A growers' cooperative needs a driverless electric crawler tractor to till, mow and haul on wet fields and between fruit trees, where drivers are scarce and wheeled tractors rut the soil. Members share it, move it by trailer and service it in a farm shed with hand tools. It works in mud, rain, dust and strong sun. People may come near, so it must notice them and stop by itself, and also stop by radio or by hand.

It takes the members' present implements: three-point hitch to ISO 730 category 2, power take-off to ISO 500 type 1, drawbar to ISO 6489-3 category 2. It charges overnight from a type 2 plug (IEC 62196), 230 V and 32 A.

The maker is a farm-machinery fabricator who will build 50 a year. He can't machine a welded chassis, and tooling must pay back at that volume. Works cost should stay below €95,000.

| Need | Target |
|---|---|
| Width, height | at most 2.9 m, 2.2 m |
| Length, hitch level | at most 4.0 m |
| Mass with ballast, no implement | at most 4,000 kg |
| Mean ground pressure, same state | at most 35 kPa |
| Lift at the hitch | 1,300 kg over its whole travel |
| Ends of the lower links | from 250 mm or lower to 850 mm or higher |
| Drawbar | 23 kN pull, 15 kN downward |
| Supply, installed drive power | 350 V, 62.5 kW |
| Power take-off | at least 22 kW at 540 rpm |
| Speed | at least 5.5 km/h |
| Parking, with full hitch load | 25° slope |
| Work per charge | 4 h at a mean 12 kW |
| Recharge | at most 12 h |
| Stop from full speed | within 1.2 s |

**Design reasoning**

**How little the soil will carry**

I start at the limits. 4,000 kg weigh 39.2 kN, and at 35 kPa they need 1.12 m² of track. With 300 mm belts each track would need 1.87 m on the ground, which scrubs more in every turn. With 350 mm belts 1.60 m is enough. Seven rollers at 210 mm pitch and a rear idler that also stands on the ground give 1.618 m, so 1.13 m² in all. The front idler sits 110 mm higher than the rear one, to climb.

The simplest track has its sprocket at the rear, at the idler's height of 235 mm. The motor's flange, 135 mm in radius, would then hang 100 mm above the mud. I raise the sprocket to 925 mm and accept one more idler a side. The axles now pass at 495 mm; only the rear one's collars, their legs beside the tracks, the hitch and the drawbar hang lower.

One motor with a steering differential would need a shaft across the bay where the hydraulic power pack has to stand. Two motors steer by their difference in speed. Sixteen teeth at 75 mm pitch put the belt's cords on a 191 mm radius, so 23 kN ask 23 × 0.191 / 2 = 2.2 kNm of each sprocket. With an 80 Nm motor, a 30:1 wheel reducer would give just that after losses, and the belts' rolling resistance would still come off it. At 35:1 they give 2.8 kNm before losses, and I count on 2.56. The inverters hold the peak to 3 kNm. At 77.1 rpm the belt runs 77.1 × 1.2 m a minute, 5.55 km/h. For parking, 5,300 kg on 25° ask 5,300 × 9.81 × sin 25° × 0.191 / 2 / 35 = 60 Nm at each motor. Spring-applied brakes of 100 Nm hold that.

Rollers overhung from a side plate would load their bearings unevenly. I carry each from the middle of the belt: a ductile iron bracket, two tapered roller bearings and a drum on each side. The belt's guide lugs pass 8 mm under the bracket's boss. At 1,400 roller drums a year, sand casting pays. The 360 mm idlers are built the same way.

Peak torque in reverse puts 3,000 / 0.191 = 15.7 kN into the belt, and the front idler feels at most twice that, 31.4 kN. Its recoil spring, squeezed from 405 to 330 mm at 426 N/mm, holds 32 kN. That is only 2% more, less than such a spring's tolerance, so each one's load has to be set by its nuts if the motors alone aren't to compress it further. A stone in the belt does, by up to 40 mm. Brakes that drop on the move can pull harder, 3,500 / 0.191 = 18.3 kN before losses, and then the idler gives way by about 11 mm.

**A hitch on a chassis that can't be bored**

With level links, 1,300 kg at the link ends ask 12.75 kN × 800 / 357 × 0.278 m = 7.9 kNm of the rockshaft. Two 63 mm rams at 16 MPa push with 49.9 kN each. Their lever is shortest at the top, 109 mm, and even there they give 10.8 kNm before friction.

The shaft's two seats would normally be bored in line through the finished chassis, which this shop can't do. So each seat is bored in a boss welded into its loose cheek, and self-aligning bearings take up what welding moves. The shaft is a 70 mm bar of 42CrMo4 with milled 50 mm squares; it is too long for the lathe to prepare for splines.

The frame is sawn S355 tube, 100 × 100 × 10 for rails and crossmembers. The coupler's beam lies 1.41 m behind the rear axle, so a full lift puts 18.0 kNm into the rails there, 9.0 kNm each. With a section modulus of 90 cm³ that is 100 MPa. The welds are the harder part. Four collars of 10 mm plate lead the moment from the rails into the rear axle as torsion, and hitch cheeks and lugs hook round the crossmember instead of butting on one wall.

That lift also tips the machine about its rear idlers with 1,300 × 1.02 = 1.33 t·m. Ten iron weights of about 31 kg on the nose give back roughly 0.74 t·m. One block would do the same but need a hoist. They hang just ahead of the nose, on a carrier that reaches through a notch in it and is bolted to the front crossmember.

The drawbar is a 90 × 50 bar. 15 kN on its hole, 580 mm behind its support, bend it with 15,000 × 580 / 37,500 = 232 MPa. That is too near S355's yield for rough ground, so it is quenched and tempered 42CrMo4.

Taking the power take-off from the tracks would tie its speed to travel. It gets its own 25 kW motor. In line with the output, at 675 mm, that motor would run into the rear crossmember, so a 4.5:1 gearbox sets it 180 mm higher. 430 Nm at 540 rpm are 24.3 kW.

**Energy, heat and people**

Four hours at 12 kW take 48 kWh. I buy a 65 kWh iron-phosphate pack and charge it to 95%, which leaves room for braking energy. Its 500 kg stand between the tracks on six rubber mounts. The three drive inverters and the 350 V distribution box stand on a deck under the roof, out of the mud, and the antennas look through the plastic, so nothing sticks up. A liquid circuit with an 8 kW radiator serves these inverters, their motors and the charger; I estimate 6 kW of losses. Power leads drop from the deck to the motors. The rams' hoses leave through slots in the tail and are laid with 150 mm bends.

Camera and laser scanner look far ahead but aren't safety-rated. Seven safety radars behind the plastic skin watch for people, and a safety relay joins them with the radio stop and five buttons. Four of these are on the tail and the track covers. From the front of the ballast the nearest of them is 2 m back, so the fifth is in the nose, beside the number plate. Stopping 5,300 kg from 1.54 m/s in 1 s takes 8.2 kN, well within the motors' reach. Torque goes off and the brakes drop after 1.2 s.

**Covers for fifty machines**

The cost aim decides the skin. Injection moulds this large can't pay back at 50 a year, and hand-laid laminate costs hours on every machine. I form ASA sheet over simple tools and trim it on the router. Nose and tail have 16 mm holes for M6 screws, so they can lie 5 mm off: 3 for the welded steel, 2 for the sun.

**Putting it together**

The rear crossmember is welded up with the hitch's plate, cheeks and lugs before it meets the rails. Track frames are built apart and bolted to the axle legs. Floors go in before the motors; then come hitch, battery, hoops, deck and body panels, and last the belts, their covers and the ballast. In service the doors and air screens come off by thumb screws. Belts are tensioned by spanner, and the wheels' oil is reached through plugs.

**Check**

- Width 2.61 m over the stop buttons, height 1.91 m, length 3.60 m: met.
- Mass: I planned on 3,000 kg; adding up the pieces gives about 3,400 kg. Met either way, to be weighed.
- Ground pressure: 29 kPa at 3,400 kg, met. A lifted implement raises it at the rear.
- Lift: the rams meet 1,300 kg over the whole travel; the welds are to be tested.
- Link ends: 219 to 965 mm, met.
- Pull: 23 × 35 / 30 = 26.8 kN are reached at the belts, up to about 3.7 km/h, where the motors' 15 kW begin to limit it, and rolling resistance comes off it. The 3.8 kN above the need cover a rolling resistance of 11% of the weight at 3,400 kg, or 8% with 15 kN on the drawbar. Whether wet soil asks more, and whether it grips, is to be tested.
- Downward load: met in the bar, with 232 MPa against a yield of about 650; its supports are to be tested.
- Supply 350 V, and 2 × 15 + 25 + 7.5 = 62.5 kW: met.
- Power take-off 24.3 kW: met.
- Speed: 5.55 km/h at the belts, just 1% above the need, so the reducers' exact ratio and the belts' slip are still to be checked.
- Parking: met by the brakes; grip, and balance when facing uphill with a full hitch, are to be tested.
- Work per charge: 62 kWh in the pack against 48 of work. The 14 left must cover losses, fans and electronics, so this is to be tested.
- Recharge: 62 / 6.6 = 9.4 h before losses, met.
- Stop: 1 s of braking by calculation, to be tested. The response of radars, relay and inverters comes on top and must fit in the 0.2 s left.
- Standard hitch, shaft, drawbar and plug: met in the mating sizes. The drawbar's hole lies 352 mm behind the shaft's end, which is still to be checked against its standard.
- Mud, rain, dust and sun: not shown yet. Many of the electrics are bought to IP67, but the others' protection has to be checked, the bay's temperature on a hot day worked out, and its sealing tested.
- Trailer: the model has no lashing points yet; the frame must get them before release.
- Cost: not costed, so the €95,000 still has to be checked before release. Formed covers, sawn tube and bought drives serve it.

These weak spots can't stay. Where the rails meet the rear crossmember, I estimate about 100,000 swings between full ploughing pull and a lifted 800 kg, still to be tested. That corner needs gussets, sized for the machine's whole life; the swing of stress in its welds has still to be worked out. The power take-off has no friction brake and coasts if the 350 V supply fails, so the need to stop is missed there. Its motor needs a spring-applied brake, sized for the heaviest implement. The members still have to name that one; its inertia sets the brake's torque and heat. The radars leave small wedges unseen close to the machine, and the hitch radar's near zone is muted for up to 4 s while the hitch moves, so the need to notice people is missed. More radars must close the wedges and guard every way into the hitch's sweep, with no muting; their places have to be worked out and tried.

None of these changes is in the model that follows yet. They all hold up its release.

design.py (build123d, millimetres) builds the pieces and their assembly, and ends with product, the parts list, where each made piece names the folder of its shop programs. Its other words: bodies: what moves as one, the first standing still; joins: how the copies of a body hold; joints: a tree, each at 0 in the pose drawn; stops: copies that meet at the end of a range; loops: pins that close a linkage; couples: gears, screws, belts and cables; cables: drawn only; order: each copy with the way it comes from, and how far; show: about six seconds of the product at work; yearly: how many are made in a year; spec: the ratings, loads, sizes and flows of such a product; drives: what moves each axis; tools: tool points with their payload. Part 1 of 5:

FILE: design.py
"""Driverless electric crawler tractor. x across, -y forward, z up; the origin is on the ground between the tracks."""

import functools
import math

from build123d import *


# ---------------------------------------------------------------- running gear
TRACK_X, BELT_W, BELT_T = 1000, 350, 25
LINKS, LINK_PITCH, CORD = 74, 75, 11  # the steel cords lie CORD outside the inner face
CLEAT_H, SHORT_CLEAT_W = 30, 230
GUIDE_H, GUIDE_IN, GUIDE_OUT = 35, 13, 52  # guide lugs
BELT_HOLE = (22, 38)
BELT_IN = CLEAT_H + BELT_T
ROLLER_R, IDLER_R, SPROCKET_R = 85, 180, 180
ROLLERS, ROLLER_PITCH = 7, 210
ROLLER_YS = [(k - (ROLLERS - 1) / 2) * ROLLER_PITCH for k in range(ROLLERS)]
ROLLER_Z = BELT_IN + ROLLER_R
FRONT_IDLER, REAR_IDLER, SPROCKET = (-950, 345), (988, BELT_IN + IDLER_R), (450, 925)

# ---------------------------------------------------------------- shell
WALL, NOSE_WALL, BOND = 4, 6, 0.1  # formed walls; bond line
HALF, SILL, WAIST = 785, 705, 1400
SHOULDER, EAVE = (733, 1695), (612, 1815)
ROOF_SEAM, SEAM_FRONT, SEAM_REAR, SEAM_GAP = 1670, -400, 800, 4
MIDDLE_Y = (SEAM_FRONT + SEAM_GAP / 2, SEAM_REAR - SEAM_GAP / 2)  # roof, doors and sides
DOOR_SEAM = 1180  # just above the tracks
SEAL_SQUEEZE, SEAL_LAP = 0.8, (20, 2)
PANEL_HOLE, COVER_HOLE = 9, 14  # wide, for the long panels to grow in the sun
SHELL_HOLE, SHELL_WASHER = 16, (6.4, 30, 2.5)  # nose and tail may lie 5 off each screw: 3 for the welded steel, 2 for the sun
TRIM = 20  # formed beyond each trimmed edge
FLARE = 4  # draft of the nose's and the tail's flanks, and of the gutters
TAIL_Y = 1000
HUMP = [(SEAM_FRONT - TRIM, 1866), (-100, 1896), (400, 1910), (SEAM_REAR + TRIM, 1910)]  # y and height of the raised roof
HUMP_FOOT, HUMP_SPREAD, HUMP_SLOPE = 388, 0.15, 0.6
VENT_Y, VENT_RISE, VENT_L, VENT_W, VENT_SLOTS = 420, 52, 660, 84, range(-270, 271, 30)
GUTTER, GUTTER_T, GUTTER_RIM, AIR_HOLE, DRAIN_D, DRAIN_AT = (608, 72, 42), 3, 10, 20, 12, -15  # under each vent
POD_X, POD_Z, POD_Y, POD_R, POD_L = 606, 1455, -950, 56, 66
FAIRING = ((0, 7), (180, 13), (360, 17))  # behind each pod: how far back, how much stouter
LAMP_R, LAMP_L, LENS_R, POD_BOLT_R = 35, 56, 29, 43
DISH_Y, DISH_DEPTH, DISH_ROUND = -960, 85, 14
DISH_FLOOR, DISH_RIM = (560, 86, 14, 1417), (1120, 200, 92, 1390)  # width, height, corner, middle
WINDOW = (530, 76)
PLATE_PAD, PAD_AT, PAD_LEAN = (410, 180), (-1131, 1038), 11
NOTCH_W, NOTCH_TOP = 650, 885
FASCIA_LOW, FASCIA_HIGH = 1166, 1514
FASCIA_MIDDLE = [(500, FASCIA_LOW, 8), (475, FASCIA_HIGH, 8)]  # x, z, corner
QUARTER = 63  # the wings of the fascia are drawn as seen from this far round
FASCIA_WING = [(-715, FASCIA_LOW, 7), (-628, FASCIA_LOW, 100), (-460, 1323, 600), (-45, 1666, 12), (-400, 1582, 2000), (-652, FASCIA_HIGH, 120), (-690, FASCIA_HIGH, 7)]
HOOD_INSERT = [(352, -812, 12), (436, -800, 12), (548, -470, 12), (402, -470, 12)]  # x, y, corner
SHIELD_EDGE = [(-350, SILL, 0), (-350, 830, 60), (-30, 1155, 150), (500, 1115, 200), (740, 900, 100), (740, SILL, 0)]
MOTOR_SLOT, MOTOR_HUG = 224, 206  # round a motor: in the sides; in mud shields and baffles
TAIL_SHOULDER, HOSE_SLOT = (965, 1690), (36, 845)  # y and z; width and top
SCREEN, SCREEN_X, SCREEN_RIM, MESH_T = (420, 250), 290, 25, 0.8  # the air intakes, high in the tail
IN_NOSE, IN_TAIL = (-2000, SEAM_FRONT), (SEAM_REAR, 2000)
COVER_X, COVER_FACE, COVER_DRAFT = 1215, 1278, 55
COVER_ROUNDS = [(-950, 320, 165), (400, 910, 150), (985, 255, 150), (-760, 255, 150)]  # y, z, radius of the rim


def bowed(y, z, radius):
    """The bowed front part of a character line."""
    return [(x, y + x * x / (2 * radius), z) for x in (100, 245, 305, 385, 440)]


def flank(y, z):
    """A point on the flat flank of the nose or the tail."""
    return HALF - max(SEAM_FRONT - y, y - SEAM_REAR) * math.tan(math.radians(FLARE)), y, z


NOSE_END, TAIL_END, HEM = SEAM_FRONT + TRIM, SEAM_REAR - TRIM, SILL - TRIM
NOSE_LINES = [  # character lines from the middle to the seam: hem, crease, lip, sill of the fascia, brow (2), hood (3)
    bowed(-1105, HEM, 1700) + [(560, -1015, HEM), (660, -955, HEM), (742, -835, HEM), flank(-640, HEM), flank(-520, HEM), flank(NOSE_END, HEM)],
    bowed(-1150, 935, 1700) + [(560, -1055, 930), (645, -1000, 925), (738, -850, 1070), flank(-640, 1180), flank(-520, 1280), flank(NOSE_END, WAIST)],
    bowed(-1092, 1172, 1800) + [(530, -1015, 1168), (600, -985, 1190), (682, -880, 1350), (718, -670, 1490), (738, -520, 1565), (750, NOSE_END, 1610)],
    bowed(-1035, 1264, 2200) + [(490, -978, 1258), (548, -938, 1280), (640, -840, 1390), (688, -658, 1510), (718, -500, 1600), (744, NOSE_END, 1640)],
    bowed(-1040, 1517, 2200) + [(485, -985, 1518), (545, -955, 1532), (625, -810, 1572), (680, -640, 1612), (718, -490, 1650), (740, NOSE_END, 1668)],
    bowed(-1036, 1579, 2200) + [(483, -982, 1579), (542, -950, 1590), (620, -803, 1636), (672, -635, 1672), (711, -485, 1694), (735, NOSE_END, 1696)],
    bowed(-880, 1730, 2400) + [(470, -828, 1732), (505, -795, 1740), (545, -705, 1762), (578, -600, 1786), (600, -490, 1806), (613, NOSE_END, 1816)],
    [(100, -620, 1824), (245, -615, 1823), (305, -610, 1820), (385, -605, 1788), (430, -600, 1789), (455, -590, 1791), (475, -570, 1795), (495, -535, 1801), (512, -490, 1807), (525, -440, 1812), (535, NOSE_END, 1817)],
    [(x, NOSE_END + TRIM, z) for x, z in ((100, 1877), (245, 1876), (305, 1874), (385, 1821), *((420 + 10 * k, 1820) for k in range(7)))],
]
TAIL_LINES = [  # hem, waist, shoulder, roof (2)
    *([(100, TAIL_Y, z), (400, TAIL_Y, z), (560, TAIL_Y, z), (670, TAIL_Y, z), (750, 975, z), flank(900, z), flank(860, z), flank(TAIL_END, z)] for z in (HEM, WAIST)),
    [*((x, *TAIL_SHOULDER) for x in (100, 390, 530)), (620, 962, 1690), (690, 940, 1690), (722, 885, 1692), (728, 845, 1694), (735, TAIL_END, 1696)],
    [(100, 905, 1890), (395, 905, 1890), (480, 905, 1840), (545, 902, 1800), (585, 885, 1802), (604, 855, 1808), (609, 825, 1812), (613, TAIL_END, 1816)],
    [(x, TAIL_END, z) for x, z in ((100, 1913), (410, 1913), (490, 1865), (550, 1828), (562, 1821), (570, 1818), (577, 1817), (584, 1817))],
]


def hump_foot(y):
    return HUMP_FOOT + HUMP_SPREAD * (y - SEAM_FRONT)


def side_x(z):
    """Half the width of the body between waist and shoulder."""
    return HALF + (SHOULDER[0] - HALF) * (z - WAIST) / (SHOULDER[1] - WAIST)


ROOF_HALF = [
    [(side_x(ROOF_SEAM - TRIM), y, ROOF_SEAM - TRIM) for y, _ in HUMP],
    *([(x, y, z) for y, _ in HUMP] for x, z in (SHOULDER, EAVE)),
    [(hump_foot(y), y, EAVE[1]) for y, _ in HUMP],
    [(hump_foot(y) - (z - EAVE[1]) / HUMP_SLOPE, y, z) for y, z in HUMP],
]
ROOF_LINES = ROOF_HALF + [[(-x, y, z) for x, y, z in line] for line in reversed(ROOF_HALF)]
SIDE_LINES = [[(x, y, z) for y, _ in HUMP] for x, z in ((HALF, HEM), (HALF, WAIST), (side_x(ROOF_SEAM + TRIM), ROOF_SEAM + TRIM))]


# ---------------------------------------------------------------- main frame
BOX, BOX_WALL, RAIL_WALL, BOX_R = 100, 8, 10, 16  # the crossmembers are of the rails' tube
FRAME_Z, FRAME_TOP = 645, 695
RAIL_X, FRONT_Y = 616, -975
REAR_Y = 1060
CAP_T, CAP_W, END_MITRE, VENT_D = 6, 104, 25, 6  # the crossmembers' ends are swept back, and capped
FRAME_HALF = RAIL_X + BOX / 2
AXLE_YS, AXLE_Z = (-400, 600), FRAME_Z - BOX
AXLE_COLLAR, AXLE_COLLAR_T = (290, 65, 25), 10  # length along the rail, lap on its side, rim under the rear axle
TOWER_X, TOWER_T, LEG_T = 930, 20, 15  # inner face of the plates on the track beam
LEG_BOLTS = [(y, z) for y in (-90, 90) for z in (370, 570)]
SHEET, FLOOR_T, FLOOR_LIP = 4, 6, 30
RIVET_NUT, CLINCH_D = (9, 15, 6), 8.7  # M6: hole, length, plain part; hole of a clinch nut
FLOORS = ((-870, -425), (340, 730))
FLOOR_SCREWS = [[(s * (RAIL_X + 20), y) for s in (1, -1) for y in (a + 40, b - 40)] for a, b in FLOORS]
HOOP, HOOP_WALL, HOOP_R, HOOP_BEND, FOOT_T = 40, 3, 5, 120, 12
HOOP_YS = (SEAM_FRONT + 22, 290, SEAM_REAR - 22)
FOOT_SCREW_XS = (RAIL_X - 22, RAIL_X + 22)
DECK_Z = 1370
STRIP, STRIP_ZS = (38.6, 480), (880, 1080, 1280)  # above the tracks, where a driver reaches
TAB_L, TAB_W, TAB_GAP = 27, 44, 0.2  # under the shoulders of nose and tail
SILL_XS, SILL_SET, INSERT_D = (640, 360), 25, 7  # screws through the crossmembers into the sills of nose and tail
SIDE_SILL_Y, SIDE_SILL_T, BELLY_T, GROMMET_D, DRAIN_GROMMET_D = (-416, 842), 2, 3, 12, 18
NOSE_SILL = [(NOTCH_W / 2, -1075, 0), (725, -981, 325), (771, -580, 0), (782, SIDE_SILL_Y[0], 0), (660, SIDE_SILL_Y[0], 0), (660, FRONT_Y + BOX, 5), (NOTCH_W / 2, FRONT_Y + BOX, 5)]
TAIL_SILL = [(622, SIDE_SILL_Y[1], 5), (781, SIDE_SILL_Y[1], 0), (768, TAIL_Y - 1, 110), (622, TAIL_Y - 1, 0)]
BELLY_SCREWS, BELLY_LEADS = [(s * (RAIL_X + 20), y) for s in (1, -1) for y in (-326, 236)], [(s * 350, 290) for s in (1, -1)]
TAIL_FLOOR_SCREWS, DRAIN_OUTLETS = [(s * (RAIL_X - 20), y) for s in (1, -1) for y in (840, 930)], [(s * 530, 780) for s in (1, -1)]
SIDE_BAFFLE_SCREWS, TAIL_BAFFLE_SCREWS = [(s * 750, SPROCKET[0] + y) for s in (1, -1) for y in (-110, 110)], [(x, 745) for x in (122, -122)]
LINER_T, LINER_HALF, LINER_Z, LINER_REACH = 2, NOTCH_W / 2 - 6, (FRAME_TOP + 1, NOTCH_TOP + 10), (92, 127, 168)  # its reach at the foot, the corner and the middle
LINER_SCREWS, FLOOR_STRIP = [(x, z) for x in (-235, 235) for z in (740, 815)], (30, 25)

# ---------------------------------------------------------------- track frames and wheels
BEAM_Z, BEAM_WALL, BEAM_R, SOLE = 270, 10, 14, (70, 15)
BEAM_TOP, BEAM_BOTTOM = BEAM_Z + BOX / 2, BEAM_Z - BOX / 2
HOUSING_HALF, AXLE_HALF, CAST_DRAFT = 53, 148, 2
RIM_IN = GUIDE_OUT + 3  # the rims guide the belt by its lugs
SEAL_GAP, WHEEL_SHIM = 1, 1  # the shim is picked for 0.03 to 0.08 of end float
OIL_PLUG = (10, 1, 8)  # thread, pitch, length: at the oil's level in a roller, above and below in an idler
ROLLER = dict(r=ROLLER_R, rim=(RIM_IN, 158), rim_t=10, web=128, web_t=12, hub=31, hub_end=160, bore=38, cap=(64, 6), screw=10,
              bearing=(40, 68, 19), cone=19, cup=14.5, race=(57, 64), plugs=(1,), shoulder=47, seal=(50, 10), boss=42, reach=BEAM_BOTTOM - SOLE[1] - ROLLER_Z, flange=(150, 70, 16), bolt=12, bolt_at=58)
IDLER = dict(r=IDLER_R, rim=(RIM_IN, 175), rim_t=9, web=135, web_t=12, hub=40, hub_end=160, bore=44, cap=(96, 8), screw=16,
             bearing=(45, 100, 27.25), cone=25, cup=22, race=(82, 93), plugs=(1, -1), shoulder=54, seal=(60, 10), boss=66, reach=125, flange=(236, 76, 22), bolt=16, bolt_at=98)
END_T, YOKE_T = 20, 30
YOKE_Y = FRONT_IDLER[0] + IDLER["reach"]
HEEL_TILT = 20  # of the rear idler's bracket and plate, which then stand 68 above the belt's lugs
HEEL_SLOPE = math.tan(math.radians(HEEL_TILT))
HEEL_Y = REAR_IDLER[0] - (IDLER["reach"] + END_T) / math.cos(math.radians(HEEL_TILT)) + (BEAM_Z - REAR_IDLER[1]) * HEEL_SLOPE
SLACKEN, TIGHTEN = 70, 20  # travel of the tensioner
BEAM_SPAN = (YOKE_Y + YOKE_T + SLACKEN, HEEL_Y)
SLIDER_TUBE, SLIDER_L, STOP_Y, BEAM_NIPPLE_Y = (90, 12, 30), 330, -640, -690  # size, wall, corner
BEAM_BORE, SLIDER_PLAY = BOX - 2 * BEAM_WALL, 0.6  # each beam's bore is gauged after welding, and its slider is milled to suit
SLIDER_FLATS, BEAD_GROOVE = BEAM_BORE - SLIDER_PLAY, (20, 2.5)  # the beam's seam lies at the bottom
ROD_OUT, ROD_Z, ROD_L, POST_Y = 18, 390, 560, -215  # the rod lies outboard of the belt's middle, so that its spring passes the leg pad
BOSS_D, BOSS_L, BOSS_THREAD, ROD_GRIP, GUSSET_T = 45, 125, 40, 30, 10  # the grip is what is left at the tight end
SPRING, SEAT_T, SEAT_L = (125, 75, 330), 12, 32  # outside, bore, fitted length
FREE, RECOIL = 405, 40  # of the recoil spring: 32 kN as fitted, against 29.4 kN at peak torque in reverse; 49 kN at its stop
COVER_POSTS, POST_D = [(-640, BEAM_Z), (60, BEAM_Z), (780, BEAM_Z), (450, 660)], 25
TEETH, TOOTH_H, SPROCKET_T, TIP_CHAMFER = 16, 24, 15, 3  # the tips find their holes with the belt 6.5 off centre
PILOT, DRIVE_BOLT_R, DRIVE_FLANGE_R, SPIGOT = 200, 118, 135, 110
MOTOR_R, MOTOR_L, PTO_MOTOR_L, MOTOR_FLANGE_T, SHAFT_D = 100, 295, 355, 15, 32
SEAT_PLAY, HUB_PLAY = 0.1, 0.3  # on the pilots of bought units: in a milled seat, and in one that is hardened after
SHAFT_L, SHAFT_ROOM = 70, 2  # of a motor's shaft; the bore and its keyway run on beyond it, for a plate that is rolled thin
INPUT_BEARING = (80, 69, 85)  # outside and faces of the bearing that locates a gearbox's input shaft
BRAKE_L, BRAKE_BOLT_R = 65, 84
BRAKE_PILOT, RESOLVER_PILOT, PILOT_L, PILOT_PLAY = 110, 52, 3, 0.04  # they centre the resolver on the shaft within 0.04
TRACK_RATIO, PTO_RATIO = 35, 4.5

# ---------------------------------------------------------------- ballast
WEIGHTS, WEIGHT_T = 10, 46
HANGER_Y, HANGER_T, HANGER_Z = -1265, 30, (660, 790)
WEIGHT_EDGE = [(-1228, 735, 10), (-1228, 880, 40), (-1290, 945, 30), (-1335, 945, 40), (-1450, 898, 40), (-1540, 898, 72), (-1540, 737, 5), (-1515, 729, 5), (-1515, 694, 5), (-1540, 686, 5),
               (-1540, 552, 25), (-1240, 535, 12), (-1240, 577, 12), (-1299, 577, 10), (-1299, HANGER_Z[1], 3.5), (-1261, HANGER_Z[1], 3.5), (-1261, 735, 10)]
GRIP_POCKET, GRIP_DEPTH = [(-1335, 990), (-1335, 845), (-1440, 845), (-1440, 990)], 14
TIE_RODS, LOCK_ROD = [(-1458, 806), (-1458, 627)], (-1327, 600)
CARRIER_T, CARRIER_HALF, CARRIER_Z = 20, 264, (502, 835)
STACK, SHIM = WEIGHTS * WEIGHT_T / 2, 3  # washers on the lock rod take up the scatter of the castings
ARM_X = STACK + SHIM
CARRIER_BOLTS = [(x, z) for x in (-170, 170) for z in (545, 805)]

# ---------------------------------------------------------------- hitch and power take-off; pins, balls, span and mast height to ISO 730 category 2
LINK_X, LINK_T, FORK_GAP, PIVOT_GAP, FORK_T = 436, 25, 28, 46, 15  # forks of the rods, and of the chassis
CHEEK_X = LINK_X - PIVOT_GAP / 2 - FORK_T
LINK_PIN, RAM_PIN, ROCK, TOP_PIN = (1120, 480), (1120, 640), (1110, 1200), (1180, 1070)
LINK_L, LINK_ROD, ARM_L, ARM_RAM, MAST = 800, 360, 280, (140, -45), 610
ROCK_RANGE = (-25, 50)
LIFT_KG = 1300  # rated, on the coupler's beam
ROCK_D, SQUARE = 70, 50
ROCK_SEAT, ROCK_BALL, ROCK_INNER, ROCK_OUTER = 105, 92, 49, 40  # ISO 12240-1 GE 70: outside, sphere, widths of the rings; it tilts 6 degrees
ROCK_SHIM, ROCK_FLOAT, ROCK_BOSS_D, BOSS_PLAY, CHEEK_R = 2, 0.5, 125, 0.4, 78
LUG_RIM, LUG_PLAY, CHEEK_FRONT = 32, 1, 1015  # hitch lugs and cheeks round the crossmember; above it they stand clear of the tail
CHEEK_FOOT, CHEEK_KNEE, CHEEK_NECK_R = 1042, 1000, 40  # below its knee a cheek's front edge runs back to its foot; radius under the ram
WELD_ROOT = 2  # the land between the two bevels at each end of a lower link
LINK_END, ROD_FOOT = (LINK_PIN[0] + LINK_L, LINK_PIN[1]), (LINK_PIN[0] + LINK_ROD, LINK_PIN[1])
ROD_HEAD, RAM_HEAD = (ROCK[0] + ARM_L, ROCK[1]), (ROCK[0] + ARM_RAM[0], ROCK[1] + ARM_RAM[1])
MAST_PIN = (LINK_END[0], LINK_END[1] + MAST)
EYE_D = 32  # seat of a pin's bush
PIN_D, BALL, TOP_BALL = 25, (28.7, 56, 45), (25.7, 51)
SOCKET_R, SOCKET_T, SOCKET_SHANK = 42, 30, 70  # a weld-on ball end; its shank is as long as it is deep
STUD_HOLE, STUD_SPAN, STUD_COLLAR, STUD_L, LINCH_AT, LINCH_HOLE = 28, 825, (45, 10), 70, 55, 12  # the coupler's pins
MAST_GAP, MAST_T = 52, 12
RIB_X, RIB_T, PLATE_TOP = 185, 25, 1105
STAY_AT, STAY_BALL, STAY_BALL_R, STAY_HOLE = 580, 44, 27, 20.5  # a stabiliser: where it meets the lower link, width and radius of its balls, holes for its bolts
COUPLER_Y, COUPLER_TOP, COUPLER_LEAN, COUPLER_FOOT = LINK_END[0] + 90, 1020, 30, 330
COUPLER_TUBE, COUPLER_T = (80, 6, 12), 20  # size, wall, corner; cheeks
COUPLER_HALF = STUD_SPAN / 2 - STUD_COLLAR[1] - COUPLER_T
PLATE_T, PTO_Z, PTO_MOTOR_Z, GEARBOX_L = 15, 675, 855, 140
SPLINE_D = 34.8  # over the power take-off's splines, ISO 500 type 1
DRAWBAR, DRAW_Y, DRAW_HOLE, DRAW_TOP, DRAW_PLAY = (90, 50), 1655, 33, PTO_Z - 250, 1  # ISO 6489-3 category 2
DRAW_PIN, DRAW_FORK = (AXLE_YS[1] + 140, DRAW_TOP - DRAWBAR[1] / 2), DRAWBAR[0] / 2 + DRAW_PLAY
SHIELD_BOLTS = [(x, z) for x in (-60, 60) for z in (-55, 55)]

# ---------------------------------------------------------------- electrics
PACK, PACK_Y, PACK_MOUNT_YS, PACK_FLANGE_T = (1100, 580, 520), -45, (-280, -45, 190), 8
PACK_MOUNT, MOUNT_NECK, MOUNT_SLEEVE, REBOUND_H = (60, 30), 38, 24, 20
PACK_MOUNTS = [(s * RAIL_X, y) for s in (1, -1) for y in PACK_MOUNT_YS]
PACK_SOCKETS, PACK_SOCKET_Z, PACK_EARTH = ((500, 17), (455, 17), (250, 10), (290, 10)), 430, (470, 100)  # x and radius: plus, minus, BMS, charger's CAN
FLOOR_TOP, SHELF_TOP = FRAME_TOP + FLOOR_T, DECK_Z + SHEET
SHELF_HALF, SHELF_Y = 300, (-940, -300)
SHELF_SCREWS = [(x, y) for x in (-240, 240) for y in (-345, -315)]
SHELF_POSTS, SHELF_POST_D = [(x, -905) for x in (-280, 42, 280)], 20
DECK_SCREW_XS = (-585, 0, 585)
CORNER_RADARS = [(545, -945, 20), (690, 908, 142)]  # x, y, degrees from straight ahead: low in nose and tail, they look over the ends of the tracks, past ballast and hitch
UNITS = {  # width, depth, height; places, some with a turn
    "Inverter": ((280, 200, 100), [(x, 170, DECK_Z) for x in (440, -440, 0)]),
    "Distribution box": ((400, 160, 130), [(400, -205, DECK_Z)]),
    "Navigation computer": ((200, 140, 60), [(-480, -190, DECK_Z)]),
    "Safety relay": ((200, 100, 60), [(150, -520, SHELF_TOP)]),
    "Radio receiver": ((120, 80, 45), [(-150, -520, SHELF_TOP)]),
    "Inertial unit": ((60, 60, 30), [(0, -680, SHELF_TOP)]),
    "Stereo camera": ((240, 60, 72), [(-125, -900, SHELF_TOP)]),
    "Laser scanner": ((120, 100, 80), [(150, -880, SHELF_TOP)]),
    "Radar": ((110, 50, 100), [(665, -100, DECK_Z, 90), (-665, -100, DECK_Z, -90), (0, 945, DECK_Z, 180),  # they see through the plastic skin
                               *((s * x, y, SILL, s * turn) for x, y, turn in CORNER_RADARS for s in (1, -1))]),
    "Horn": ((90, 70, 90), [(-300, 900, DECK_Z)]),
    "Header tank": ((60, 260, 190), [(-653, 130, DECK_Z)]),  # the top of the circuit, behind the right door
    "Radiator": ((560, 300, 90), [(0, -650, FLOOR_TOP)]),
    "Charger": ((220, 300, 120), [(450, -650, FLOOR_TOP)]),
    "Buffer battery": ((200, 300, 200), [(-450, -650, FLOOR_TOP)]),
    "Power pack": ((520, 240, 260), [(60, 480, FLOOR_TOP)]),
    "Pump inverter": ((140, 160, 80), [(440, 600, FLOOR_TOP)]),
    "Coolant pump": ((100, 120, 110), [(-340, 480, FLOOR_TOP)]),
}
CASE, CASE_AT, CASE_WALL, CASE_FLOOR, LID_T = (214, 130, 46), (-110, -190, DECK_Z), 11, 10, 4
GASKET_T, GASKET_ROOM, REBATE = 3, 2, 5  # foam, squeezed by a third
CASE_SCREWS = [(x, y) for x in (-99, 99) for y in (-57, 57)]
BOARD, BOARD_R, BOARD_SCREWS, SPACER_L = (174, 90, 1.6), 3, [(x, y) for x in (-82, 82) for y in (-40, 40)], 6
GLAND_XS, GLAND_Z = range(-72, 73, 24), 32
PLUG_XS, PLUG_Y = [0.96 * x for x in GLAND_XS], 36
MASTS, MAST_L = [(x, -20) for x in (-570, 570)], 280
STOPS, TAIL_LAMPS, INLET = [(x, 1310) for x in (540, -540)], [(x, 1170) for x in (540, -540)], (300, 1300)
BUTTON_HOLE, BUTTON_H, BACK_SCREW_XS = 22.5, 32, (-430, 0, 430)
BUTTON_ROOM, INLET_ROOM = 70, 100  # the skin stands clear of them; they sit on the tail shelf
INLET_HOLE, INLET_T, INLET_L, INLET_SCREWS = 68, 6, 75, [(u, v) for u in (-35, 35) for v in (-35, 35)]
INLET_BOLTS = [(INLET[0] + u, INLET[1] + v) for u, v in INLET_SCREWS]
KEY_SWITCH = (860, 1250)  # y and z on the tail's left flank, reached from beside the track
COVER_STOP, COVER_STOP_HOLE, STOP_PLATE_X, STOP_PLATE_T = (COVER_POSTS[-1][0], 745), 64, COVER_FACE - WALL - 2, 5
FRAME_EARTHS = [(RAIL_X - 20, y, turn) for y, turn in ((-760, -90), (430, -90), (520, -90), (-560, 90))]  # charger, battery, pump inverter, deck
DECK_EARTHS = [(660, -340, -90), (390, -50, -90), *((x + 20, -5, 90) for x, _, _ in UNITS["Inverter"][1])]  # frame, distribution box, inverters


# ================================================================ helpers
def both_sides(lines, way=1):
    """Half lines completed across the middle."""
    return [([(-x, y, z) for x, y, z in reversed(line)] + line)[::way] for line in lines]


def flowing(points):
    """The poles of the chain of tangent parabolas that a control polygon steers."""
    p = [Vector(q) for q in points]
    ends = [p[0], *((a + b) / 2 for a, b in zip(p[1:-2], p[2:-1]))]
    return [q for pair in zip(ends, p[1:-1]) for q in pair] + [p[-1]]


def skin_net(name, depth):
    """The poles of a skin, depth under its outside: straight from one character line to the next, with a blend at each crease."""
    def near(a, b, line):
        return a + (b - a) * (0.42 * math.tanh(SOFTER.get((name, line), CREASE) / (0.42 * (b - a).length)))

    def mitre(m, n):
        return (m + n) / (1 + m.dot(n))

    def sunk(j, k):
        ways = [grid[j][i + 1] - grid[j][i] for i in (max(k - 1, 0), min(k, len(grid[0]) - 2))]
        runs = [grid[i + 1][k] - grid[i][k] for i in (max(j - 1, 0), min(j, len(grid) - 2))]
        before, after = (mitre(*(way.cross(run).normalized() for way in ways)) for run in runs)
        return grid[j][k] + mitre(before.normalized(), after.normalized()) * (depth * (before.length + after.length) / 2)

    grid = [[c[0], *(p for k in range(1, len(c) - 1) for p in (near(c[k], c[k - 1], k), c[k], near(c[k], c[k + 1], k))), c[-1]] for c in zip(*map(flowing, SKINS[name]))]
    return [[sunk(j, k) for k in range(len(grid[0]))] for j in range(len(grid))]


def skin_solid(front, back):
    """The solid between two nets of poles."""
    count = len(front[0])
    bands = [slice(k + a, k + b) for k in range(0, count - 1, 3) for a, b in ((0, 2), (1, 4)) if k + b <= count]
    spans = [slice(j, j + 3) for j in range(0, len(front) - 2, 2)]
    patches = [[row[band] for row in net[span]] for net in (front, back) for span in spans for band in bands]
    patches += [[net[j][band] for net in (front, back)] for j in (0, -1) for band in bands]
    patches += [[[row[k] for row in net[span]] for net in (front, back)] for k in (0, -1) for span in spans]
    return Solid(Shell([Face.make_bezier_surface(poles) for poles in patches])).fix()


@functools.cache
def panel(name, depth=0.0, wall=WALL):
    """A formed wall, before it is trimmed."""
    return skin_solid(skin_net(name, depth), skin_net(name, depth + wall))


@functools.cache
def filled(name, depth, back):
    """All that lies behind the skin at that depth, as far as the vector back."""
    net = skin_net(name, depth)
    return skin_solid(net, [[p + Vector(back) for p in row] for row in net])


def block(x, y, z):
    """A box from three ranges."""
    return Solid.make_box(x[1] - x[0], y[1] - y[0], z[1] - z[0], Plane((x[0], y[0], z[0])))


def outline(corners, radius=0):
    """A face through corners (u, v) or (u, v, its own radius), looking along +z."""
    if sum(a[0] * b[1] - a[1] * b[0] for a, b in zip(corners, corners[1:] + corners[:1])) < 0:
        corners = corners[::-1]
    turns = []
    for a, b, c in zip(corners[-1:] + corners[:-1], corners, corners[1:] + corners[:1]):
        p, r = Vector(b[:2]), b[2] if len(b) > 2 else radius
        u, v = (Vector(a[:2]) - p).normalized(), (Vector(c[:2]) - p).normalized()
        half = math.radians(u.get_angle(v)) / 2
        turns.append([p + u * (r / math.tan(half)), p + (u + v).normalized() * (r / math.sin(half) - r), p + v * (r / math.tan(half))] if r else [p])
    return Face(Wire([e for p, q in zip(turns, turns[1:] + turns[:1]) for e in ([Edge.make_three_point_arc(*p)] if len(p) > 1 else []) + [Edge.make_line(p[-1], q[0])]]))


def symmetric(half):
    """Corners completed across u = 0."""
    return half + [(-c[0], *c[1:]) for c in reversed(half)]


def wrap(rounds, grow=0.0):
    """The taut line round circles (u, v, r) listed clockwise: for each its centre, radius, and the angles at which the line arrives and leaves."""
    leave = [math.atan2(b[1] - a[1], b[0] - a[0]) + math.acos((a[2] - b[2]) / math.dist(a[:2], b[:2])) for a, b in zip(rounds, rounds[1:] + rounds[:1])]
    return [(Vector(u, v), r + grow, leave[k - 1], leave[k - 1] - (leave[k - 1] - leave[k]) % math.tau) for k, (u, v, r) in enumerate(rounds)]


def wrapped(rounds, grow=0.0):
    """That line as a closed wire."""
    arcs = [[c + Vector(math.cos(t), math.sin(t)) * r for t in (a, (a + b) / 2, b)] for c, r, a, b in wrap(rounds, grow)]
    return Wire([e for p, q in zip(arcs, arcs[1:] + arcs[:1]) for e in (Edge.make_three_point_arc(*p), Edge.make_line(p[2], q[0]))])


def ring_of(count, radius, start=0.0):
    return [(radius * math.cos(a), radius * math.sin(a)) for a in (math.radians(start + 360 * k / count) for k in range(count))]


def pierce(holes, d, start, depth):
    """Round holes along z in the piece that is being built."""
    add([Solid.make_cylinder(d / 2, depth, Plane((u, v, start))) for u, v in holes], mode=Mode.SUBTRACT)


def bore(places, d, depth):
    """Round holes from places (point, outward direction) into the piece that is being built."""
    add([Solid.make_cylinder(d / 2, depth + 3, Plane(Vector(p) + Vector(n) * 3, z_dir=-Vector(n))) for p, n in places], mode=Mode.SUBTRACT)


# ================================================================ shell
FASCIA_LINES = [[(x * (1 - 1 / HALF), y, z) for x, y, z in line] for line in NOSE_LINES]  # a millimetre narrower a side, to slip into the nose
SKINS = {"nose": both_sides(NOSE_LINES), "fascia": both_sides(FASCIA_LINES), "tail": both_sides(TAIL_LINES, -1), "roof": ROOF_LINES, "side": SIDE_LINES}
CREASE, SOFTER = 14, {("fascia", 2): 20, ("fascia", 5): 20}  # half the width of a crease; the fascia stays clear of the nose's lip and brow
NOSE_BACK = (0, 900, -50)  # the way in which the nose is open
BLEND, POD_BLEND = 16, 6
LINING = NOSE_WALL + BOND  # depth of what is bonded behind the nose


def plate_pad(depth):
    """The raised pad for the number plate."""
    with BuildPart() as pad:
        with BuildSketch(Plane((0, *PAD_AT), (1, 0, 0), (0, -math.cos(math.radians(PAD_LEAN)), math.sin(math.radians(PAD_LEAN)))).offset(-depth)):
            RectangleRounded(PLATE_PAD[0] - 1.4 * depth, PLATE_PAD[1] - 1.4 * depth, 32 - 0.7 * depth)
        extrude(amount=-50 - depth, taper=-20)
        fillet(pad.faces().sort_by(Axis.Y)[0].edges(), 22 - depth)
    return pad.part


def fairing(depth):
    """The barrel that carries a pod out of the fascia."""
    profile = [(POD_R + swell - depth, depth + y) for y, swell in FAIRING]
    with BuildPart() as barrel:
        with BuildSketch(Plane((POD_X, POD_Y, POD_Z), (-1, 0, 0), (0, 0, -1))):
            with BuildLine():
                ThreePointArc(*profile)
                Polyline(profile[-1], (0, profile[-1][1]), (0, depth), profile[0])
            make_face()
        revolve(axis=Axis((POD_X, 0, POD_Z), (0, 1, 0)))
        fillet(barrel.edges().filter_by(GeomType.CIRCLE).group_by(Axis.Y)[0], 14 - depth)
    return barrel.part


def dish(depth):
    """The recess of the fascia, with the window in its floor."""
    with BuildPart() as recess:
        for y, (w, h, r, z) in ((DISH_Y - DISH_ROUND, DISH_FLOOR), (DISH_Y - DISH_ROUND - DISH_DEPTH, DISH_RIM)):
            with BuildSketch(Plane.XZ.offset(-y)):
                with Locations((0, z)):
                    RectangleRounded(w, h, r)
        loft(ruled=True)
    return offset(recess.part, DISH_ROUND + depth, kind=Kind.ARC, mode=Mode.PRIVATE)


def fascia_wing(side):
    return outline([(side * u, z, r) for u, z, r in FASCIA_WING])


def front_openings():
    """The notch for the ballast, and the middle of the fascia."""
    return [outline(symmetric([(NOTCH_W / 2, HEM, 0), (NOTCH_W / 2, NOTCH_TOP, 90)])), outline(symmetric(FASCIA_MIDDLE))]


def hood_openings():
    return [outline([(s * x, y, r) for x, y, r in HOOD_INSERT]) for s in (-1, 1)]


def blended(body, feature, radius, mode=Mode.ADD):
    """A boss or recess that runs into the skin with a radius."""
    whole = body + feature if mode == Mode.ADD else body - feature
    return whole.solid().fillet(radius, new_edges(body, feature, combined=whole))


@functools.cache
def nose_body(depth):
    """The nose as a solid, depth under its outside."""
    return blended(filled("nose", depth, NOSE_BACK), plate_pad(depth), BLEND + depth)


def make_nose():
    with BuildPart() as nose:
        add(nose_body(0))
        add(block((-900, 900), (-1300, SEAM_FRONT - SEAM_GAP / 2), (SILL + BOND, 2000)), mode=Mode.INTERSECT)
        add(nose_body(NOSE_WALL), mode=Mode.SUBTRACT)
        extrude([Plane.XZ.offset(900) * f for f in front_openings()], 400, mode=Mode.SUBTRACT)
        for s in (1, -1):
            extrude(Rot(0, 0, s * QUARTER) * (Plane.XZ.offset(780) * fascia_wing(s)), 320, mode=Mode.SUBTRACT)
        extrude([Plane.XY.offset(1700) * f for f in hood_openings()], 200, mode=Mode.SUBTRACT)
        bore(NOSE_SCREWS + HOOD_SCREWS, SHELL_HOLE, NOSE_WALL + 2)
        bore([NOSE_STOP], BUTTON_HOLE, NOSE_WALL + 2)
    return nose.part


def fascia_openings():
    """The window, and the holes for the lamps' leads."""
    return [Pos(0, DISH_FLOOR[3]) * oblong(-WINDOW[0] / 2, WINDOW[0] / 2, -WINDOW[1] / 2, WINDOW[1] / 2, 12), *(Pos(x, POD_Z) * Face(Wire.make_circle(15)) for x in (-POD_X, POD_X))]


@functools.cache
def fascia_body(depth):
    body = blended(filled("fascia", LINING + depth, NOSE_BACK), dish(depth), BLEND - depth, Mode.SUBTRACT)
    for barrel in (fairing(depth), fairing(depth).mirror(Plane.YZ)):
        body = blended(body, barrel, POD_BLEND + depth)
    return body


def make_fascia():
    with BuildPart() as fascia:
        add(fascia_body(0))
        add(block((-900, 900), (-1300, -440), (1130, 1685)), mode=Mode.INTERSECT)
        add(fascia_body(WALL), mode=Mode.SUBTRACT)
        extrude([Plane.XZ.offset(-POD_Y - 10) * f for f in fascia_openings()], 30, mode=Mode.SUBTRACT)
        bore(POD_SCREWS, CLEAR[5], WALL + 2)
    return fascia.part


def make_hood_insert(side):
    with BuildPart() as insert:
        add(panel("nose", LINING))
        add(block(sorted((side * 335, side * 565)), (-830, -450), (1700, 1900)), mode=Mode.INTERSECT)
    return insert.part


def make_left_hood_insert():
    return make_hood_insert(1)


def make_right_hood_insert():
    return make_hood_insert(-1)


def vent_planes():
    """The flanks of the raised roof, where its vents lie; y runs uphill."""
    x = hump_foot(VENT_Y) - VENT_RISE / HUMP_SLOPE
    return [Plane((s * x, VENT_Y, EAVE[1] + VENT_RISE), (HUMP_SPREAD, s, 0), (s * HUMP_SLOPE, -HUMP_SLOPE * HUMP_SPREAD, 1)) for s in (1, -1)]


def roof_openings():
    """What lies under the vents, seen from above."""
    return [Plane((p.origin.X, p.origin.Y, 0), p.x_dir) * oblong(40 - VENT_L / 2, VENT_L / 2 - 40, -22, 22, 15) for p in vent_planes()]


def make_roof():
    with BuildPart() as roof:
        add(panel("roof"))
        add(block((-900, 900), MIDDLE_Y, (ROOF_SEAM + SEAM_GAP / 2, 2000)), mode=Mode.INTERSECT)
        extrude(roof_openings(), 2000, mode=Mode.SUBTRACT)
        bore(ROOF_SCREWS, PANEL_HOLE, WALL + 2)
    return roof.part


def motor_slot(width):
    y, z = SPROCKET
    return outline([(y - width / 2, HEM), (y + width / 2, HEM), (y + width / 2, z + width / 2, MOTOR_R), (y - width / 2, z + width / 2, MOTOR_R)])


def make_side():
    return plate(oblong(*MIDDLE_Y, SILL, DOOR_SEAM - SEAM_GAP / 2) - motor_slot(MOTOR_SLOT), WALL, [(y, z, PANEL_HOLE) for (x, y, z), _ in SIDE_SCREWS if x > 0])


def make_left_door():
    """It comes off by hand, for the battery's disconnect, the fillers and the brakes' releases."""
    with BuildPart() as door:
        add(panel("side"))
        add(block((0, 900), MIDDLE_Y, (DOOR_SEAM + SEAM_GAP / 2, ROOF_SEAM - SEAM_GAP / 2)), mode=Mode.INTERSECT)
        bore([h for h in DOOR_SCREWS if h[0][0] > 0], PANEL_HOLE, WALL + 2)
    return door.part


def make_right_door():
    with BuildPart() as door:
        add(mirror(make_left_door(), Plane.YZ, mode=Mode.PRIVATE))
    return door.part


def make_edge_seal(skin, wall, span):  # its lips are left out
    with BuildPart() as seal:
        add(panel(skin, 0, wall))
        add(block((-900, 900), span, (SILL, 2000)), mode=Mode.INTERSECT)
    return seal.part


def make_nose_seal():
    return make_edge_seal("nose", NOSE_WALL, (MIDDLE_Y[0] - SEAM_GAP, MIDDLE_Y[0] + SEAL_SQUEEZE))


def make_tail_seal():
    return make_edge_seal("tail", WALL, (MIDDLE_Y[1] - SEAL_SQUEEZE, MIDDLE_Y[1] + SEAM_GAP))


def make_door_seal():
    """A T: its stem fills the seam, and its foot, which is notched for the hoops, lies behind both panels."""
    stem, (lap, t) = (SEAM_GAP + SEAL_SQUEEZE) / 2, SEAL_LAP
    with BuildPart() as seal:
        add(block((MIDDLE_Y[0] + SEAL_SQUEEZE, MIDDLE_Y[1] - SEAL_SQUEEZE), (-stem, stem), (-WALL, 0)))
        add([block((a + HOOP / 2 + 2, b - HOOP / 2 - 2), (-lap / 2, lap / 2), (-WALL - t, -WALL)) for a, b in zip(HOOP_YS, HOOP_YS[1:])])
    return seal.part


def make_mud_shield():
    with BuildPart() as shield:
        with BuildSketch():
            add(outline(SHIELD_EDGE))
            add(motor_slot(MOTOR_HUG), mode=Mode.SUBTRACT)
        extrude(amount=3)
    return shield.part


SCREEN_PLANES = [Plane((x, (TAIL_Y + TAIL_SHOULDER[0]) / 2, (WAIST + TAIL_SHOULDER[1]) / 2), (-1, 0, 0), (0, TAIL_SHOULDER[1] - WAIST, TAIL_Y - TAIL_SHOULDER[0])) for x in (SCREEN_X, -SCREEN_X)]
SCREEN_HOLES = [(s * (SCREEN[0] / 2 - 18), t * (SCREEN[1] / 2 - 18)) for s in (-1, 1) for t in (-1, 1)]
SCREEN_NUTS = [(plane.from_local_coords(hole), plane.z_dir) for plane in SCREEN_PLANES for hole in SCREEN_HOLES]


def screen_face(inset=0):
    return oblong(inset - SCREEN[0] / 2, SCREEN[0] / 2 - inset, inset - SCREEN[1] / 2, SCREEN[1] / 2 - inset, 20)


def make_screen_frame():
    """It comes off by hand with its mesh, to be rinsed."""
    return plate(screen_face() - screen_face(SCREEN_RIM), WALL, sized(SCREEN_HOLES, PANEL_HOLE))


def make_screen_mesh():  # woven wire, drawn as a sheet
    return plate(screen_face(), MESH_T, sized(SCREEN_HOLES, PANEL_HOLE))


def make_tail():
    with BuildPart() as tail:
        add(panel("tail"))
        add(block((-900, 900), (SEAM_REAR + SEAM_GAP / 2, 1100), (SILL + BOND, 2000)), mode=Mode.INTERSECT)
        extrude([Plane.XZ.offset(-TAIL_Y - 10) * f for f in tail_openings()], 60, mode=Mode.SUBTRACT)
        bore(TAIL_SCREWS + CROWN_SCREWS + BACK_SCREWS, SHELL_HOLE, WALL + 2)
        bore(on_flank(*KEY_SWITCH)[:1] + [((x, TAIL_Y, z), (0, 1, 0)) for x, z in TAIL_LAMPS], BUTTON_HOLE, WALL + 2)
        bore(SCREEN_NUTS, RIVET_NUT[0], WALL + 2)
    return tail.part


def cover_body(depth, side):
    """The track cover as a solid, depth under its skin."""
    slant, height = math.radians(COVER_DRAFT), COVER_FACE - COVER_X
    with BuildPart() as body:
        for x in (-10 - depth, height - depth):
            with BuildSketch(Plane.YZ.offset(side * x)):
                add(Face(wrapped(COVER_ROUNDS, -x * math.tan(slant) - depth / math.cos(slant))))
        loft(ruled=True)
        fillet(body.faces().sort_by(Axis.X)[-1 if side > 0 else 0].edges(), 16 - depth)
    return body.part


def make_track_cover(side):
    with BuildPart() as cover:
        add(cover_body(0, side))
        add(cover_body(WALL, side), mode=Mode.SUBTRACT)
        split(bisect_by=Plane.YZ, keep=Keep.TOP if side > 0 else Keep.BOTTOM)
        bore([((side * (COVER_FACE - COVER_X), y, z), (side, 0, 0)) for y, z in COVER_POSTS], COVER_HOLE, WALL + 2)
        bore([((side * (COVER_FACE - COVER_X), *COVER_STOP), (side, 0, 0))], COVER_STOP_HOLE, WALL + 2)
    return cover.part


def make_left_track_cover():
    return make_track_cover(1)


def make_right_track_cover():
    return make_track_cover(-1)


# ================================================================ belt
BELT_ROUNDS = [(*SPROCKET, SPROCKET_R), (*REAR_IDLER, IDLER_R), (ROLLER_YS[0], ROLLER_Z, ROLLER_R), (*FRONT_IDLER, IDLER_R)]
LINK_PHASE = 0.3  # of a pitch, from where the belt meets the sprocket to the first hole


def link_planes(shift):
    """A plane on the belt's inner face at each link: x across the belt, z outward."""
    cords, planes = wrapped(BELT_ROUNDS, CORD), []
    for k in range(LINKS):
        at = (k + LINK_PHASE + shift) / LINKS % 1
        p, t = cords.position_at(at), cords.tangent_at(at)
        planes.append(Plane((0, p.X, p.Y), (1, 0, 0), (0, -t.Y, t.X)).offset(-CORD))
    return planes


def tooth(foot, top, low, high):
    """A block that tapers from one rectangle (x0, x1, length) to another."""
    a, b = ([(x0, -n / 2, z), (x1, -n / 2, z), (x1, n / 2, z), (x0, n / 2, z)] for (x0, x1, n), z in ((foot, low), (top, high)))
    return Solid(Shell([Face(Wire.make_polygon(p)) for p in (a, b, *([a[k - 1], a[k], b[k], b[k - 1]] for k in range(4)))])).fix()


def make_belt():
    edge, short, top = BELT_W / 2 - 1, SHORT_CLEAT_W / 2, BELT_T + CLEAT_H
    cleats = [tooth((-w, w, 46), (taper - w, w - taper, 14), BELT_T - 5, top) for w, taper in ((edge, 9), (short + 4, 24))]
    guides = [tooth((*sorted((s * GUIDE_IN, s * GUIDE_OUT)), 32), (*sorted((s * (GUIDE_IN + 6), s * (GUIDE_OUT - 12))), 14), 3, -GUIDE_H) for s in (-1, 1)]
    hole = block((-BELT_HOLE[0] / 2, BELT_HOLE[0] / 2), (-BELT_HOLE[1] / 2, BELT_HOLE[1] / 2), (-6, BELT_T + 2))
    with BuildPart() as belt:
        with BuildSketch(Plane.YZ):
            add(Face(wrapped(BELT_ROUNDS, BELT_T)))
            add(Face(wrapped(BELT_ROUNDS)), mode=Mode.SUBTRACT)
        extrude(amount=BELT_W / 2, both=True)
        add([plane * hole for plane in link_planes(0)], mode=Mode.SUBTRACT)
        add([plane * lug for k, plane in enumerate(link_planes(0.5)) for lug in (cleats[k % 2], *guides)])
    return belt.part

# ================================================================ stock shapes and standard parts
def plate(face, t, holes=()):
    """A flat piece on z = 0, with holes (u, v, diameter)."""
    with BuildPart() as flat:
        with BuildSketch():
            add(face)
            for u, v, d in holes:
                with Locations((u, v)):
                    Circle(d / 2, mode=Mode.SUBTRACT)
        extrude(amount=t, dir=(0, 0, 1))
    return flat.part


CLAMP_D = 9  # holes by which a plate is screwed down on the mill


def oblong(u0, u1, v0, v1, radius=0):
    return outline([(u0, v0), (u1, v0), (u1, v1), (u0, v1)], radius)


def sized(points, d):
    return [(u, v, d) for u, v in points]


def box_tube(size, wall, radius, axis, start, end):
    """Square tube along an axis."""
    with BuildPart() as tube:
        with BuildSketch(Plane(axis.direction * start, z_dir=axis.direction)):
            RectangleRounded(size, size, radius)
            RectangleRounded(size - 2 * wall, size - 2 * wall, radius - wall, mode=Mode.SUBTRACT)
        extrude(amount=end - start)
    return tube.part


def turned(profile):
    """A round piece about z from corners (radius, z) or (radius, z, corner radius)."""
    with BuildPart() as piece:
        with BuildSketch(Plane.XZ):
            add(outline(profile))
        revolve(axis=Axis.Z)
    return piece.part


def disc(d, z0, z1, u=0, v=0):
    return Solid.make_cylinder(d / 2, z1 - z0, Plane((u, v, z0)))


def sleeve(bore_d, d, z0, z1):
    return turned([(bore_d / 2, z0), (d / 2, z0), (d / 2, z1), (bore_d / 2, z1)])


def hexagon(across, z0, z1):
    return Solid.extrude(Face(Wire.make_polygon([(u, v, z0) for u, v in ring_of(6, across / math.sqrt(3))])), (0, 0, z1 - z0))


PITCH = {3: 0.5, 4: 0.7, 5: 0.8, 6: 1, 8: 1.25, 10: 1.5, 12: 1.75, 16: 2, 20: 2.5, 24: 3}
CLEAR = {3: 3.2, 4: 4.5, 5: 5.5, 6: 6.6, 8: 9, 10: 11, 12: 13.5, 16: 17.5, 20: 22}
CAP_HEAD = {3: (5.5, 2.5), 4: (7, 3), 5: (8.5, 4), 6: (10, 5), 8: (13, 6), 10: (16, 8), 12: (18, 10), 16: (24, 14)}  # head, key
HEX = {10: (16, 6.4, 8.4), 16: (24, 10, 14.8), 20: (30, 12.5, 18), 24: (36, 15, 21.5)}  # across flats, bolt's head, nut
BUTTON = {6: (10.5, 3.3, 4), 10: (17.5, 5.5, 6)}  # head, height, key
WASHER = {6: (6.4, 18, 1.6), 10: (10.5, 30, 2.5), 16: (17, 30, 3), 20: (21, 37, 3), 24: (25, 44, 4)}  # ISO 7093 to M10, ISO 7089 above
COLLAR = {16: (22, 19.6), 20: (27, 24), 24: (33, 28.7)}  # of a lock nut: diameter, height


def shank(d, length):
    return [(0, -length), (d / 2 - 0.05 * d, -length), (d / 2, 0.05 * d - length), (d / 2, 0)]


def make_cap_screw(d, length):  # ISO 4762
    head, key = CAP_HEAD[d]
    with BuildPart() as screw:
        add(turned(shank(d, length) + [(head / 2, 0), (head / 2, d), (0, d)]))
        add(hexagon(key, 0.45 * d, d), mode=Mode.SUBTRACT)
    return screw.part


def make_button_screw(d, length):  # ISO 7380
    head, height, key = BUTTON[d]
    with BuildPart() as screw:
        add(turned(shank(d, length) + [(head / 2, 0), (head / 2, 0.3 * height), (0.65 * key, height), (0, height)]))
        add(hexagon(key, 0.35 * height, height), mode=Mode.SUBTRACT)
    return screw.part


def make_thumb_screw():  # DIN 653
    return turned(shank(6, 20) + [(12, 0), (12, 5, 1), (0, 5)])


def make_hex_bolt(d, length):  # ISO 4017
    with BuildPart() as bolt:
        add(turned(shank(d, length) + [(0, 0)]))
        add(hexagon(HEX[d][0], 0, HEX[d][1]))
    return bolt.part


def make_nut(d, height=None, across=None):
    with BuildPart() as nut:
        add(hexagon(across or HEX[d][0], 0, height or HEX[d][2]))
        pierce([(0, 0)], d, 0, height or HEX[d][2])
    return nut.part


def make_lock_nut(d):  # ISO 7040
    with BuildPart() as nut:
        add([make_nut(d), sleeve(d, COLLAR[d][0], HEX[d][2], COLLAR[d][1])])
    return nut.part


def make_rivet_nut():  # flush head; the fold behind the wall is left out
    d, length, plain = RIVET_NUT
    return turned([(3.2, 0), (d / 2, 0), (d / 2, -length), (3, -length), (3, -plain), (3.2, -plain)])


def make_clinch_nut():
    return turned([(3, -0.9), (CLINCH_D / 2, -0.9), (CLINCH_D / 2, 0), (5.5, 0), (5.5, 4), (3, 4)])


def make_washer(d):
    return sleeve(*WASHER[d][:2], 0, WASHER[d][2])


def make_shell_washer():
    return sleeve(*SHELL_WASHER[:2], 0, SHELL_WASHER[2])


def make_sill_insert():
    """Its flange lies on the far side of the sill, where the screw can't draw it out."""
    r, t = INSERT_D / 2, SILL - FRAME_TOP
    return turned([(3, -t), (r, -t), (r, 0), (5.5, 0), (5.5, 1.3), (3, 1.3)])


def make_rod(d, length):
    return turned(shank(d, length) + [(0, 0)])


def make_grease_nipple():  # DIN 71412 A
    with BuildPart() as nipple:
        add([turned(shank(6, 5.5) + [(3, 5), (2.2, 7), (3.25, 9), (2, 11.5), (0, 11.5)]), hexagon(7, 0, 4)])
    return nipple.part


def make_key(width, height, length):  # DIN 6885 B
    with BuildPart() as key:
        Box(height, width, length, align=(Align.MIN, Align.CENTER, Align.MIN))
    return key.part


# ================================================================ main frame
def make_rail():
    top = lambda x, y: ((x, y, BOX / 2), (0, 0, 1))
    with BuildPart() as rail:
        add(box_tube(BOX, RAIL_WALL, BOX_R, Axis.Y, FRONT_Y + BOX, REAR_Y - BOX))
        bore([top(x - RAIL_X, y) for x in FOOT_SCREW_XS for y in HOOP_YS] + [top(x - math.copysign(RAIL_X, x), y) for x, y in sum(FLOOR_SCREWS, BELLY_SCREWS + TAIL_FLOOR_SCREWS)], 8, RAIL_WALL + 1)
        bore([top(0, y) for y in PACK_MOUNT_YS], 12, RAIL_WALL + 1)
        bore([top(x - RAIL_X, y) for x, y, _ in FRAME_EARTHS], 6, RAIL_WALL + 1)
    return rail.part


def vented_tube(size, wall, radius, half):
    with BuildPart() as tube:
        add(box_tube(size, wall, radius, Axis.X, -half, half))
        bore([((0, 0, -size / 2), (0, 0, -1))], VENT_D, wall + 1)
    return tube.part


MEMBER_HALF = FRAME_HALF - CAP_T
MEMBER_ENDS = [Plane((s * MEMBER_HALF, 0, 0), (0, 0, 1), (s, -math.tan(math.radians(END_MITRE)), 0)) for s in (1, -1)]


def make_crossmember():
    with BuildPart() as member:
        add(vented_tube(BOX, RAIL_WALL, BOX_R, MEMBER_HALF + BOX))
        for end in MEMBER_ENDS:
            split(bisect_by=end, keep=Keep.BOTTOM)
        pierce([(s * x, SILL_SET) for s in (1, -1) for x in SILL_XS], SHELL_HOLE, -BOX / 2, BOX)
    return member.part


def make_end_cap():
    return plate(oblong(-BOX / 2, BOX / 2, -CAP_W / 2, CAP_W / 2, BOX_R), CAP_T)


def make_axle_beam():
    return vented_tube(BOX, BOX_WALL, BOX_R, TOWER_X - LEG_T)


def make_axle_collar():
    """Welded round all four walls of the rear axle and to one side of a rail: the hitch's moment enters the axle as torsion."""
    (length, lap, rim), half, window = AXLE_COLLAR, BOX / 2, (BOX + LUG_PLAY) / 2
    face = outline(symmetric([(half + rim, -half - rim, 40), (length / 2, half + lap - rim, 20), (length / 2, half + lap, 15)]))
    return plate(face - oblong(-window, window, -half - LUG_PLAY, half, BOX_R), AXLE_COLLAR_T)


def make_leg_flange():
    return plate(oblong(-125, 125, 290, 620, 20), LEG_T, sized(LEG_BOLTS, CLEAR[20]))


def make_leg_cheek():
    end, top = TOWER_X - LEG_T, AXLE_Z + BOX / 2 - BOX_R - 4
    return plate(outline([(690, top, 10), (end, top), (end, 330), (end - 30, 330, 10), (690, 510, 10)]), 10)


def unit_holes(size):
    """Where a bought unit's feet are screwed down."""
    return [(s * (size[0] / 2 + 10), t * (size[1] / 2 - 15)) for s in (-1, 1) for t in (-1, 1)]


def unit_places(name):
    return [Pos(x, y, z) * Rot(0, 0, sum(turn)) for x, y, z, *turn in UNITS[name][1]]


def feet_on(level, span=(-2000, 2000)):
    """The screws of all units that stand on that level."""
    feet = [(place * Pos(u, v)).position for name, (size, _) in UNITS.items() for place in unit_places(name) for u, v in unit_holes(size)]
    return [(p.X, p.Y) for p in feet if p.Z == level and span[0] < p.Y < span[1]]


def tray(half, y0, y1, lip, t):
    """Sheet on z = 0 with the two edges along y folded up."""
    with BuildPart() as folded:
        with BuildSketch(Plane.XZ.offset(-y1)):
            add(outline([(-half, lip), (-half, 0, 2 * t), (half, 0, 2 * t), (half, lip), (half - t, lip), (half - t, t, t), (t - half, t, t), (t - half, lip)]))
        extrude(amount=y1 - y0)
    return folded.part


def ledge(x0, x1, half, lip, t):
    """Sheet on z = 0 with its edge at x1 folded up."""
    with BuildPart() as folded:
        with BuildSketch(Plane.XZ):
            add(outline([(x0, 0), (x1, 0, 2 * t), (x1, lip), (x1 - t, lip), (x1 - t, t, t), (x0, t)]))
        extrude(amount=half, both=True)
    return folded.part


FLOOR_YS = [(a + b) / 2 for a, b in FLOORS]
FLOOR_TRAYS = [((b - a) / 2, 10 - FRAME_HALF, FRAME_HALF - 10, FLOOR_LIP, FLOOR_T) for a, b in FLOORS]


def make_floor(k):  # its y runs across the machine
    local = lambda points: [(y - FLOOR_YS[k], -x) for x, y in points]
    with BuildPart() as floor:
        add(tray(*FLOOR_TRAYS[k]))
        pierce(local(FLOOR_SCREWS[k]), CLEAR[8], 0, FLOOR_T)
        pierce(local(feet_on(FLOOR_TOP, FLOORS[k])), 6, 0, FLOOR_T)
        pierce(local(earth[:2] for earth in FRAME_EARTHS), CLEAR[6], 0, FLOOR_T)
    return floor.part


def make_front_floor():
    (_, d, _), [(x, y, _)] = UNITS["Radiator"]
    with BuildPart() as floor:
        add(make_floor(0))
        with BuildSketch():
            with Locations((y - FLOOR_YS[0], -x)):
                with GridLocations(0, 21, 1, 24):  # a stone guard; the fans blow down through it
                    SlotOverall(d - 50, 15)
        extrude(amount=FLOOR_T, mode=Mode.SUBTRACT)
    return floor.part


def make_rear_floor():
    return make_floor(1)


BELLY_Y = (FLOORS[0][1] + FLOORS[1][0]) / 2
BELLY_TRAY = (FLOORS[1][0] - BELLY_Y, 10 + BOX / 2 - RAIL_X, RAIL_X - BOX / 2 - 10, 45, BELLY_T)
BELLY_WINGS = (HOOP_YS[0] + 38 - BELLY_Y, HOOP_YS[1] - 38 - BELLY_Y, *FLOOR_TRAYS[0][1:3])  # they lie on the rails, between the hoops' feet


def make_belly_plate():  # its y runs across the machine, and its lips hang down
    local = lambda points: [(y - BELLY_Y, x) for x, y in points]
    with BuildPart() as belly:
        add([tray(*BELLY_TRAY), plate(oblong(*BELLY_WINGS), BELLY_T)])
        pierce(local(BELLY_SCREWS), CLEAR[8], 0, BELLY_T)
        pierce(local(BELLY_LEADS), GROMMET_D, 0, BELLY_T)
        pierce(local(PACK_MOUNTS), PACK_MOUNT[0] + 6, 0, BELLY_T)
    return belly.part


def make_grommet(hole):
    r, rim, lip = hole / 2, hole / 2 + 1, 3
    return turned([(r - lip, -lip), (r, -lip), (rim, 0), (r, 0), (r, BELLY_T), (rim + 1, BELLY_T), (rim + 1, BELLY_T + lip, 2), (r - lip, BELLY_T + lip)])


SIDE_SILL_Z = FRAME_TOP - BOX_R - SIDE_SILL_T
SIDE_SILL = (FRAME_HALF, HALF, (SIDE_SILL_Y[1] - SIDE_SILL_Y[0]) / 2 - 1, SILL - 1 - SIDE_SILL_Z, SIDE_SILL_T)


def make_side_sill():  # it shuts the gap between rail and skin, and drains at its ends
    return ledge(*SIDE_SILL)


SILL_INSERTS = {"Nose sill": [(x, FRONT_Y + BOX / 2 + SILL_SET) for x in SILL_XS], "Tail sill": [(SILL_XS[0], REAR_Y - BOX / 2 - SILL_SET)]}
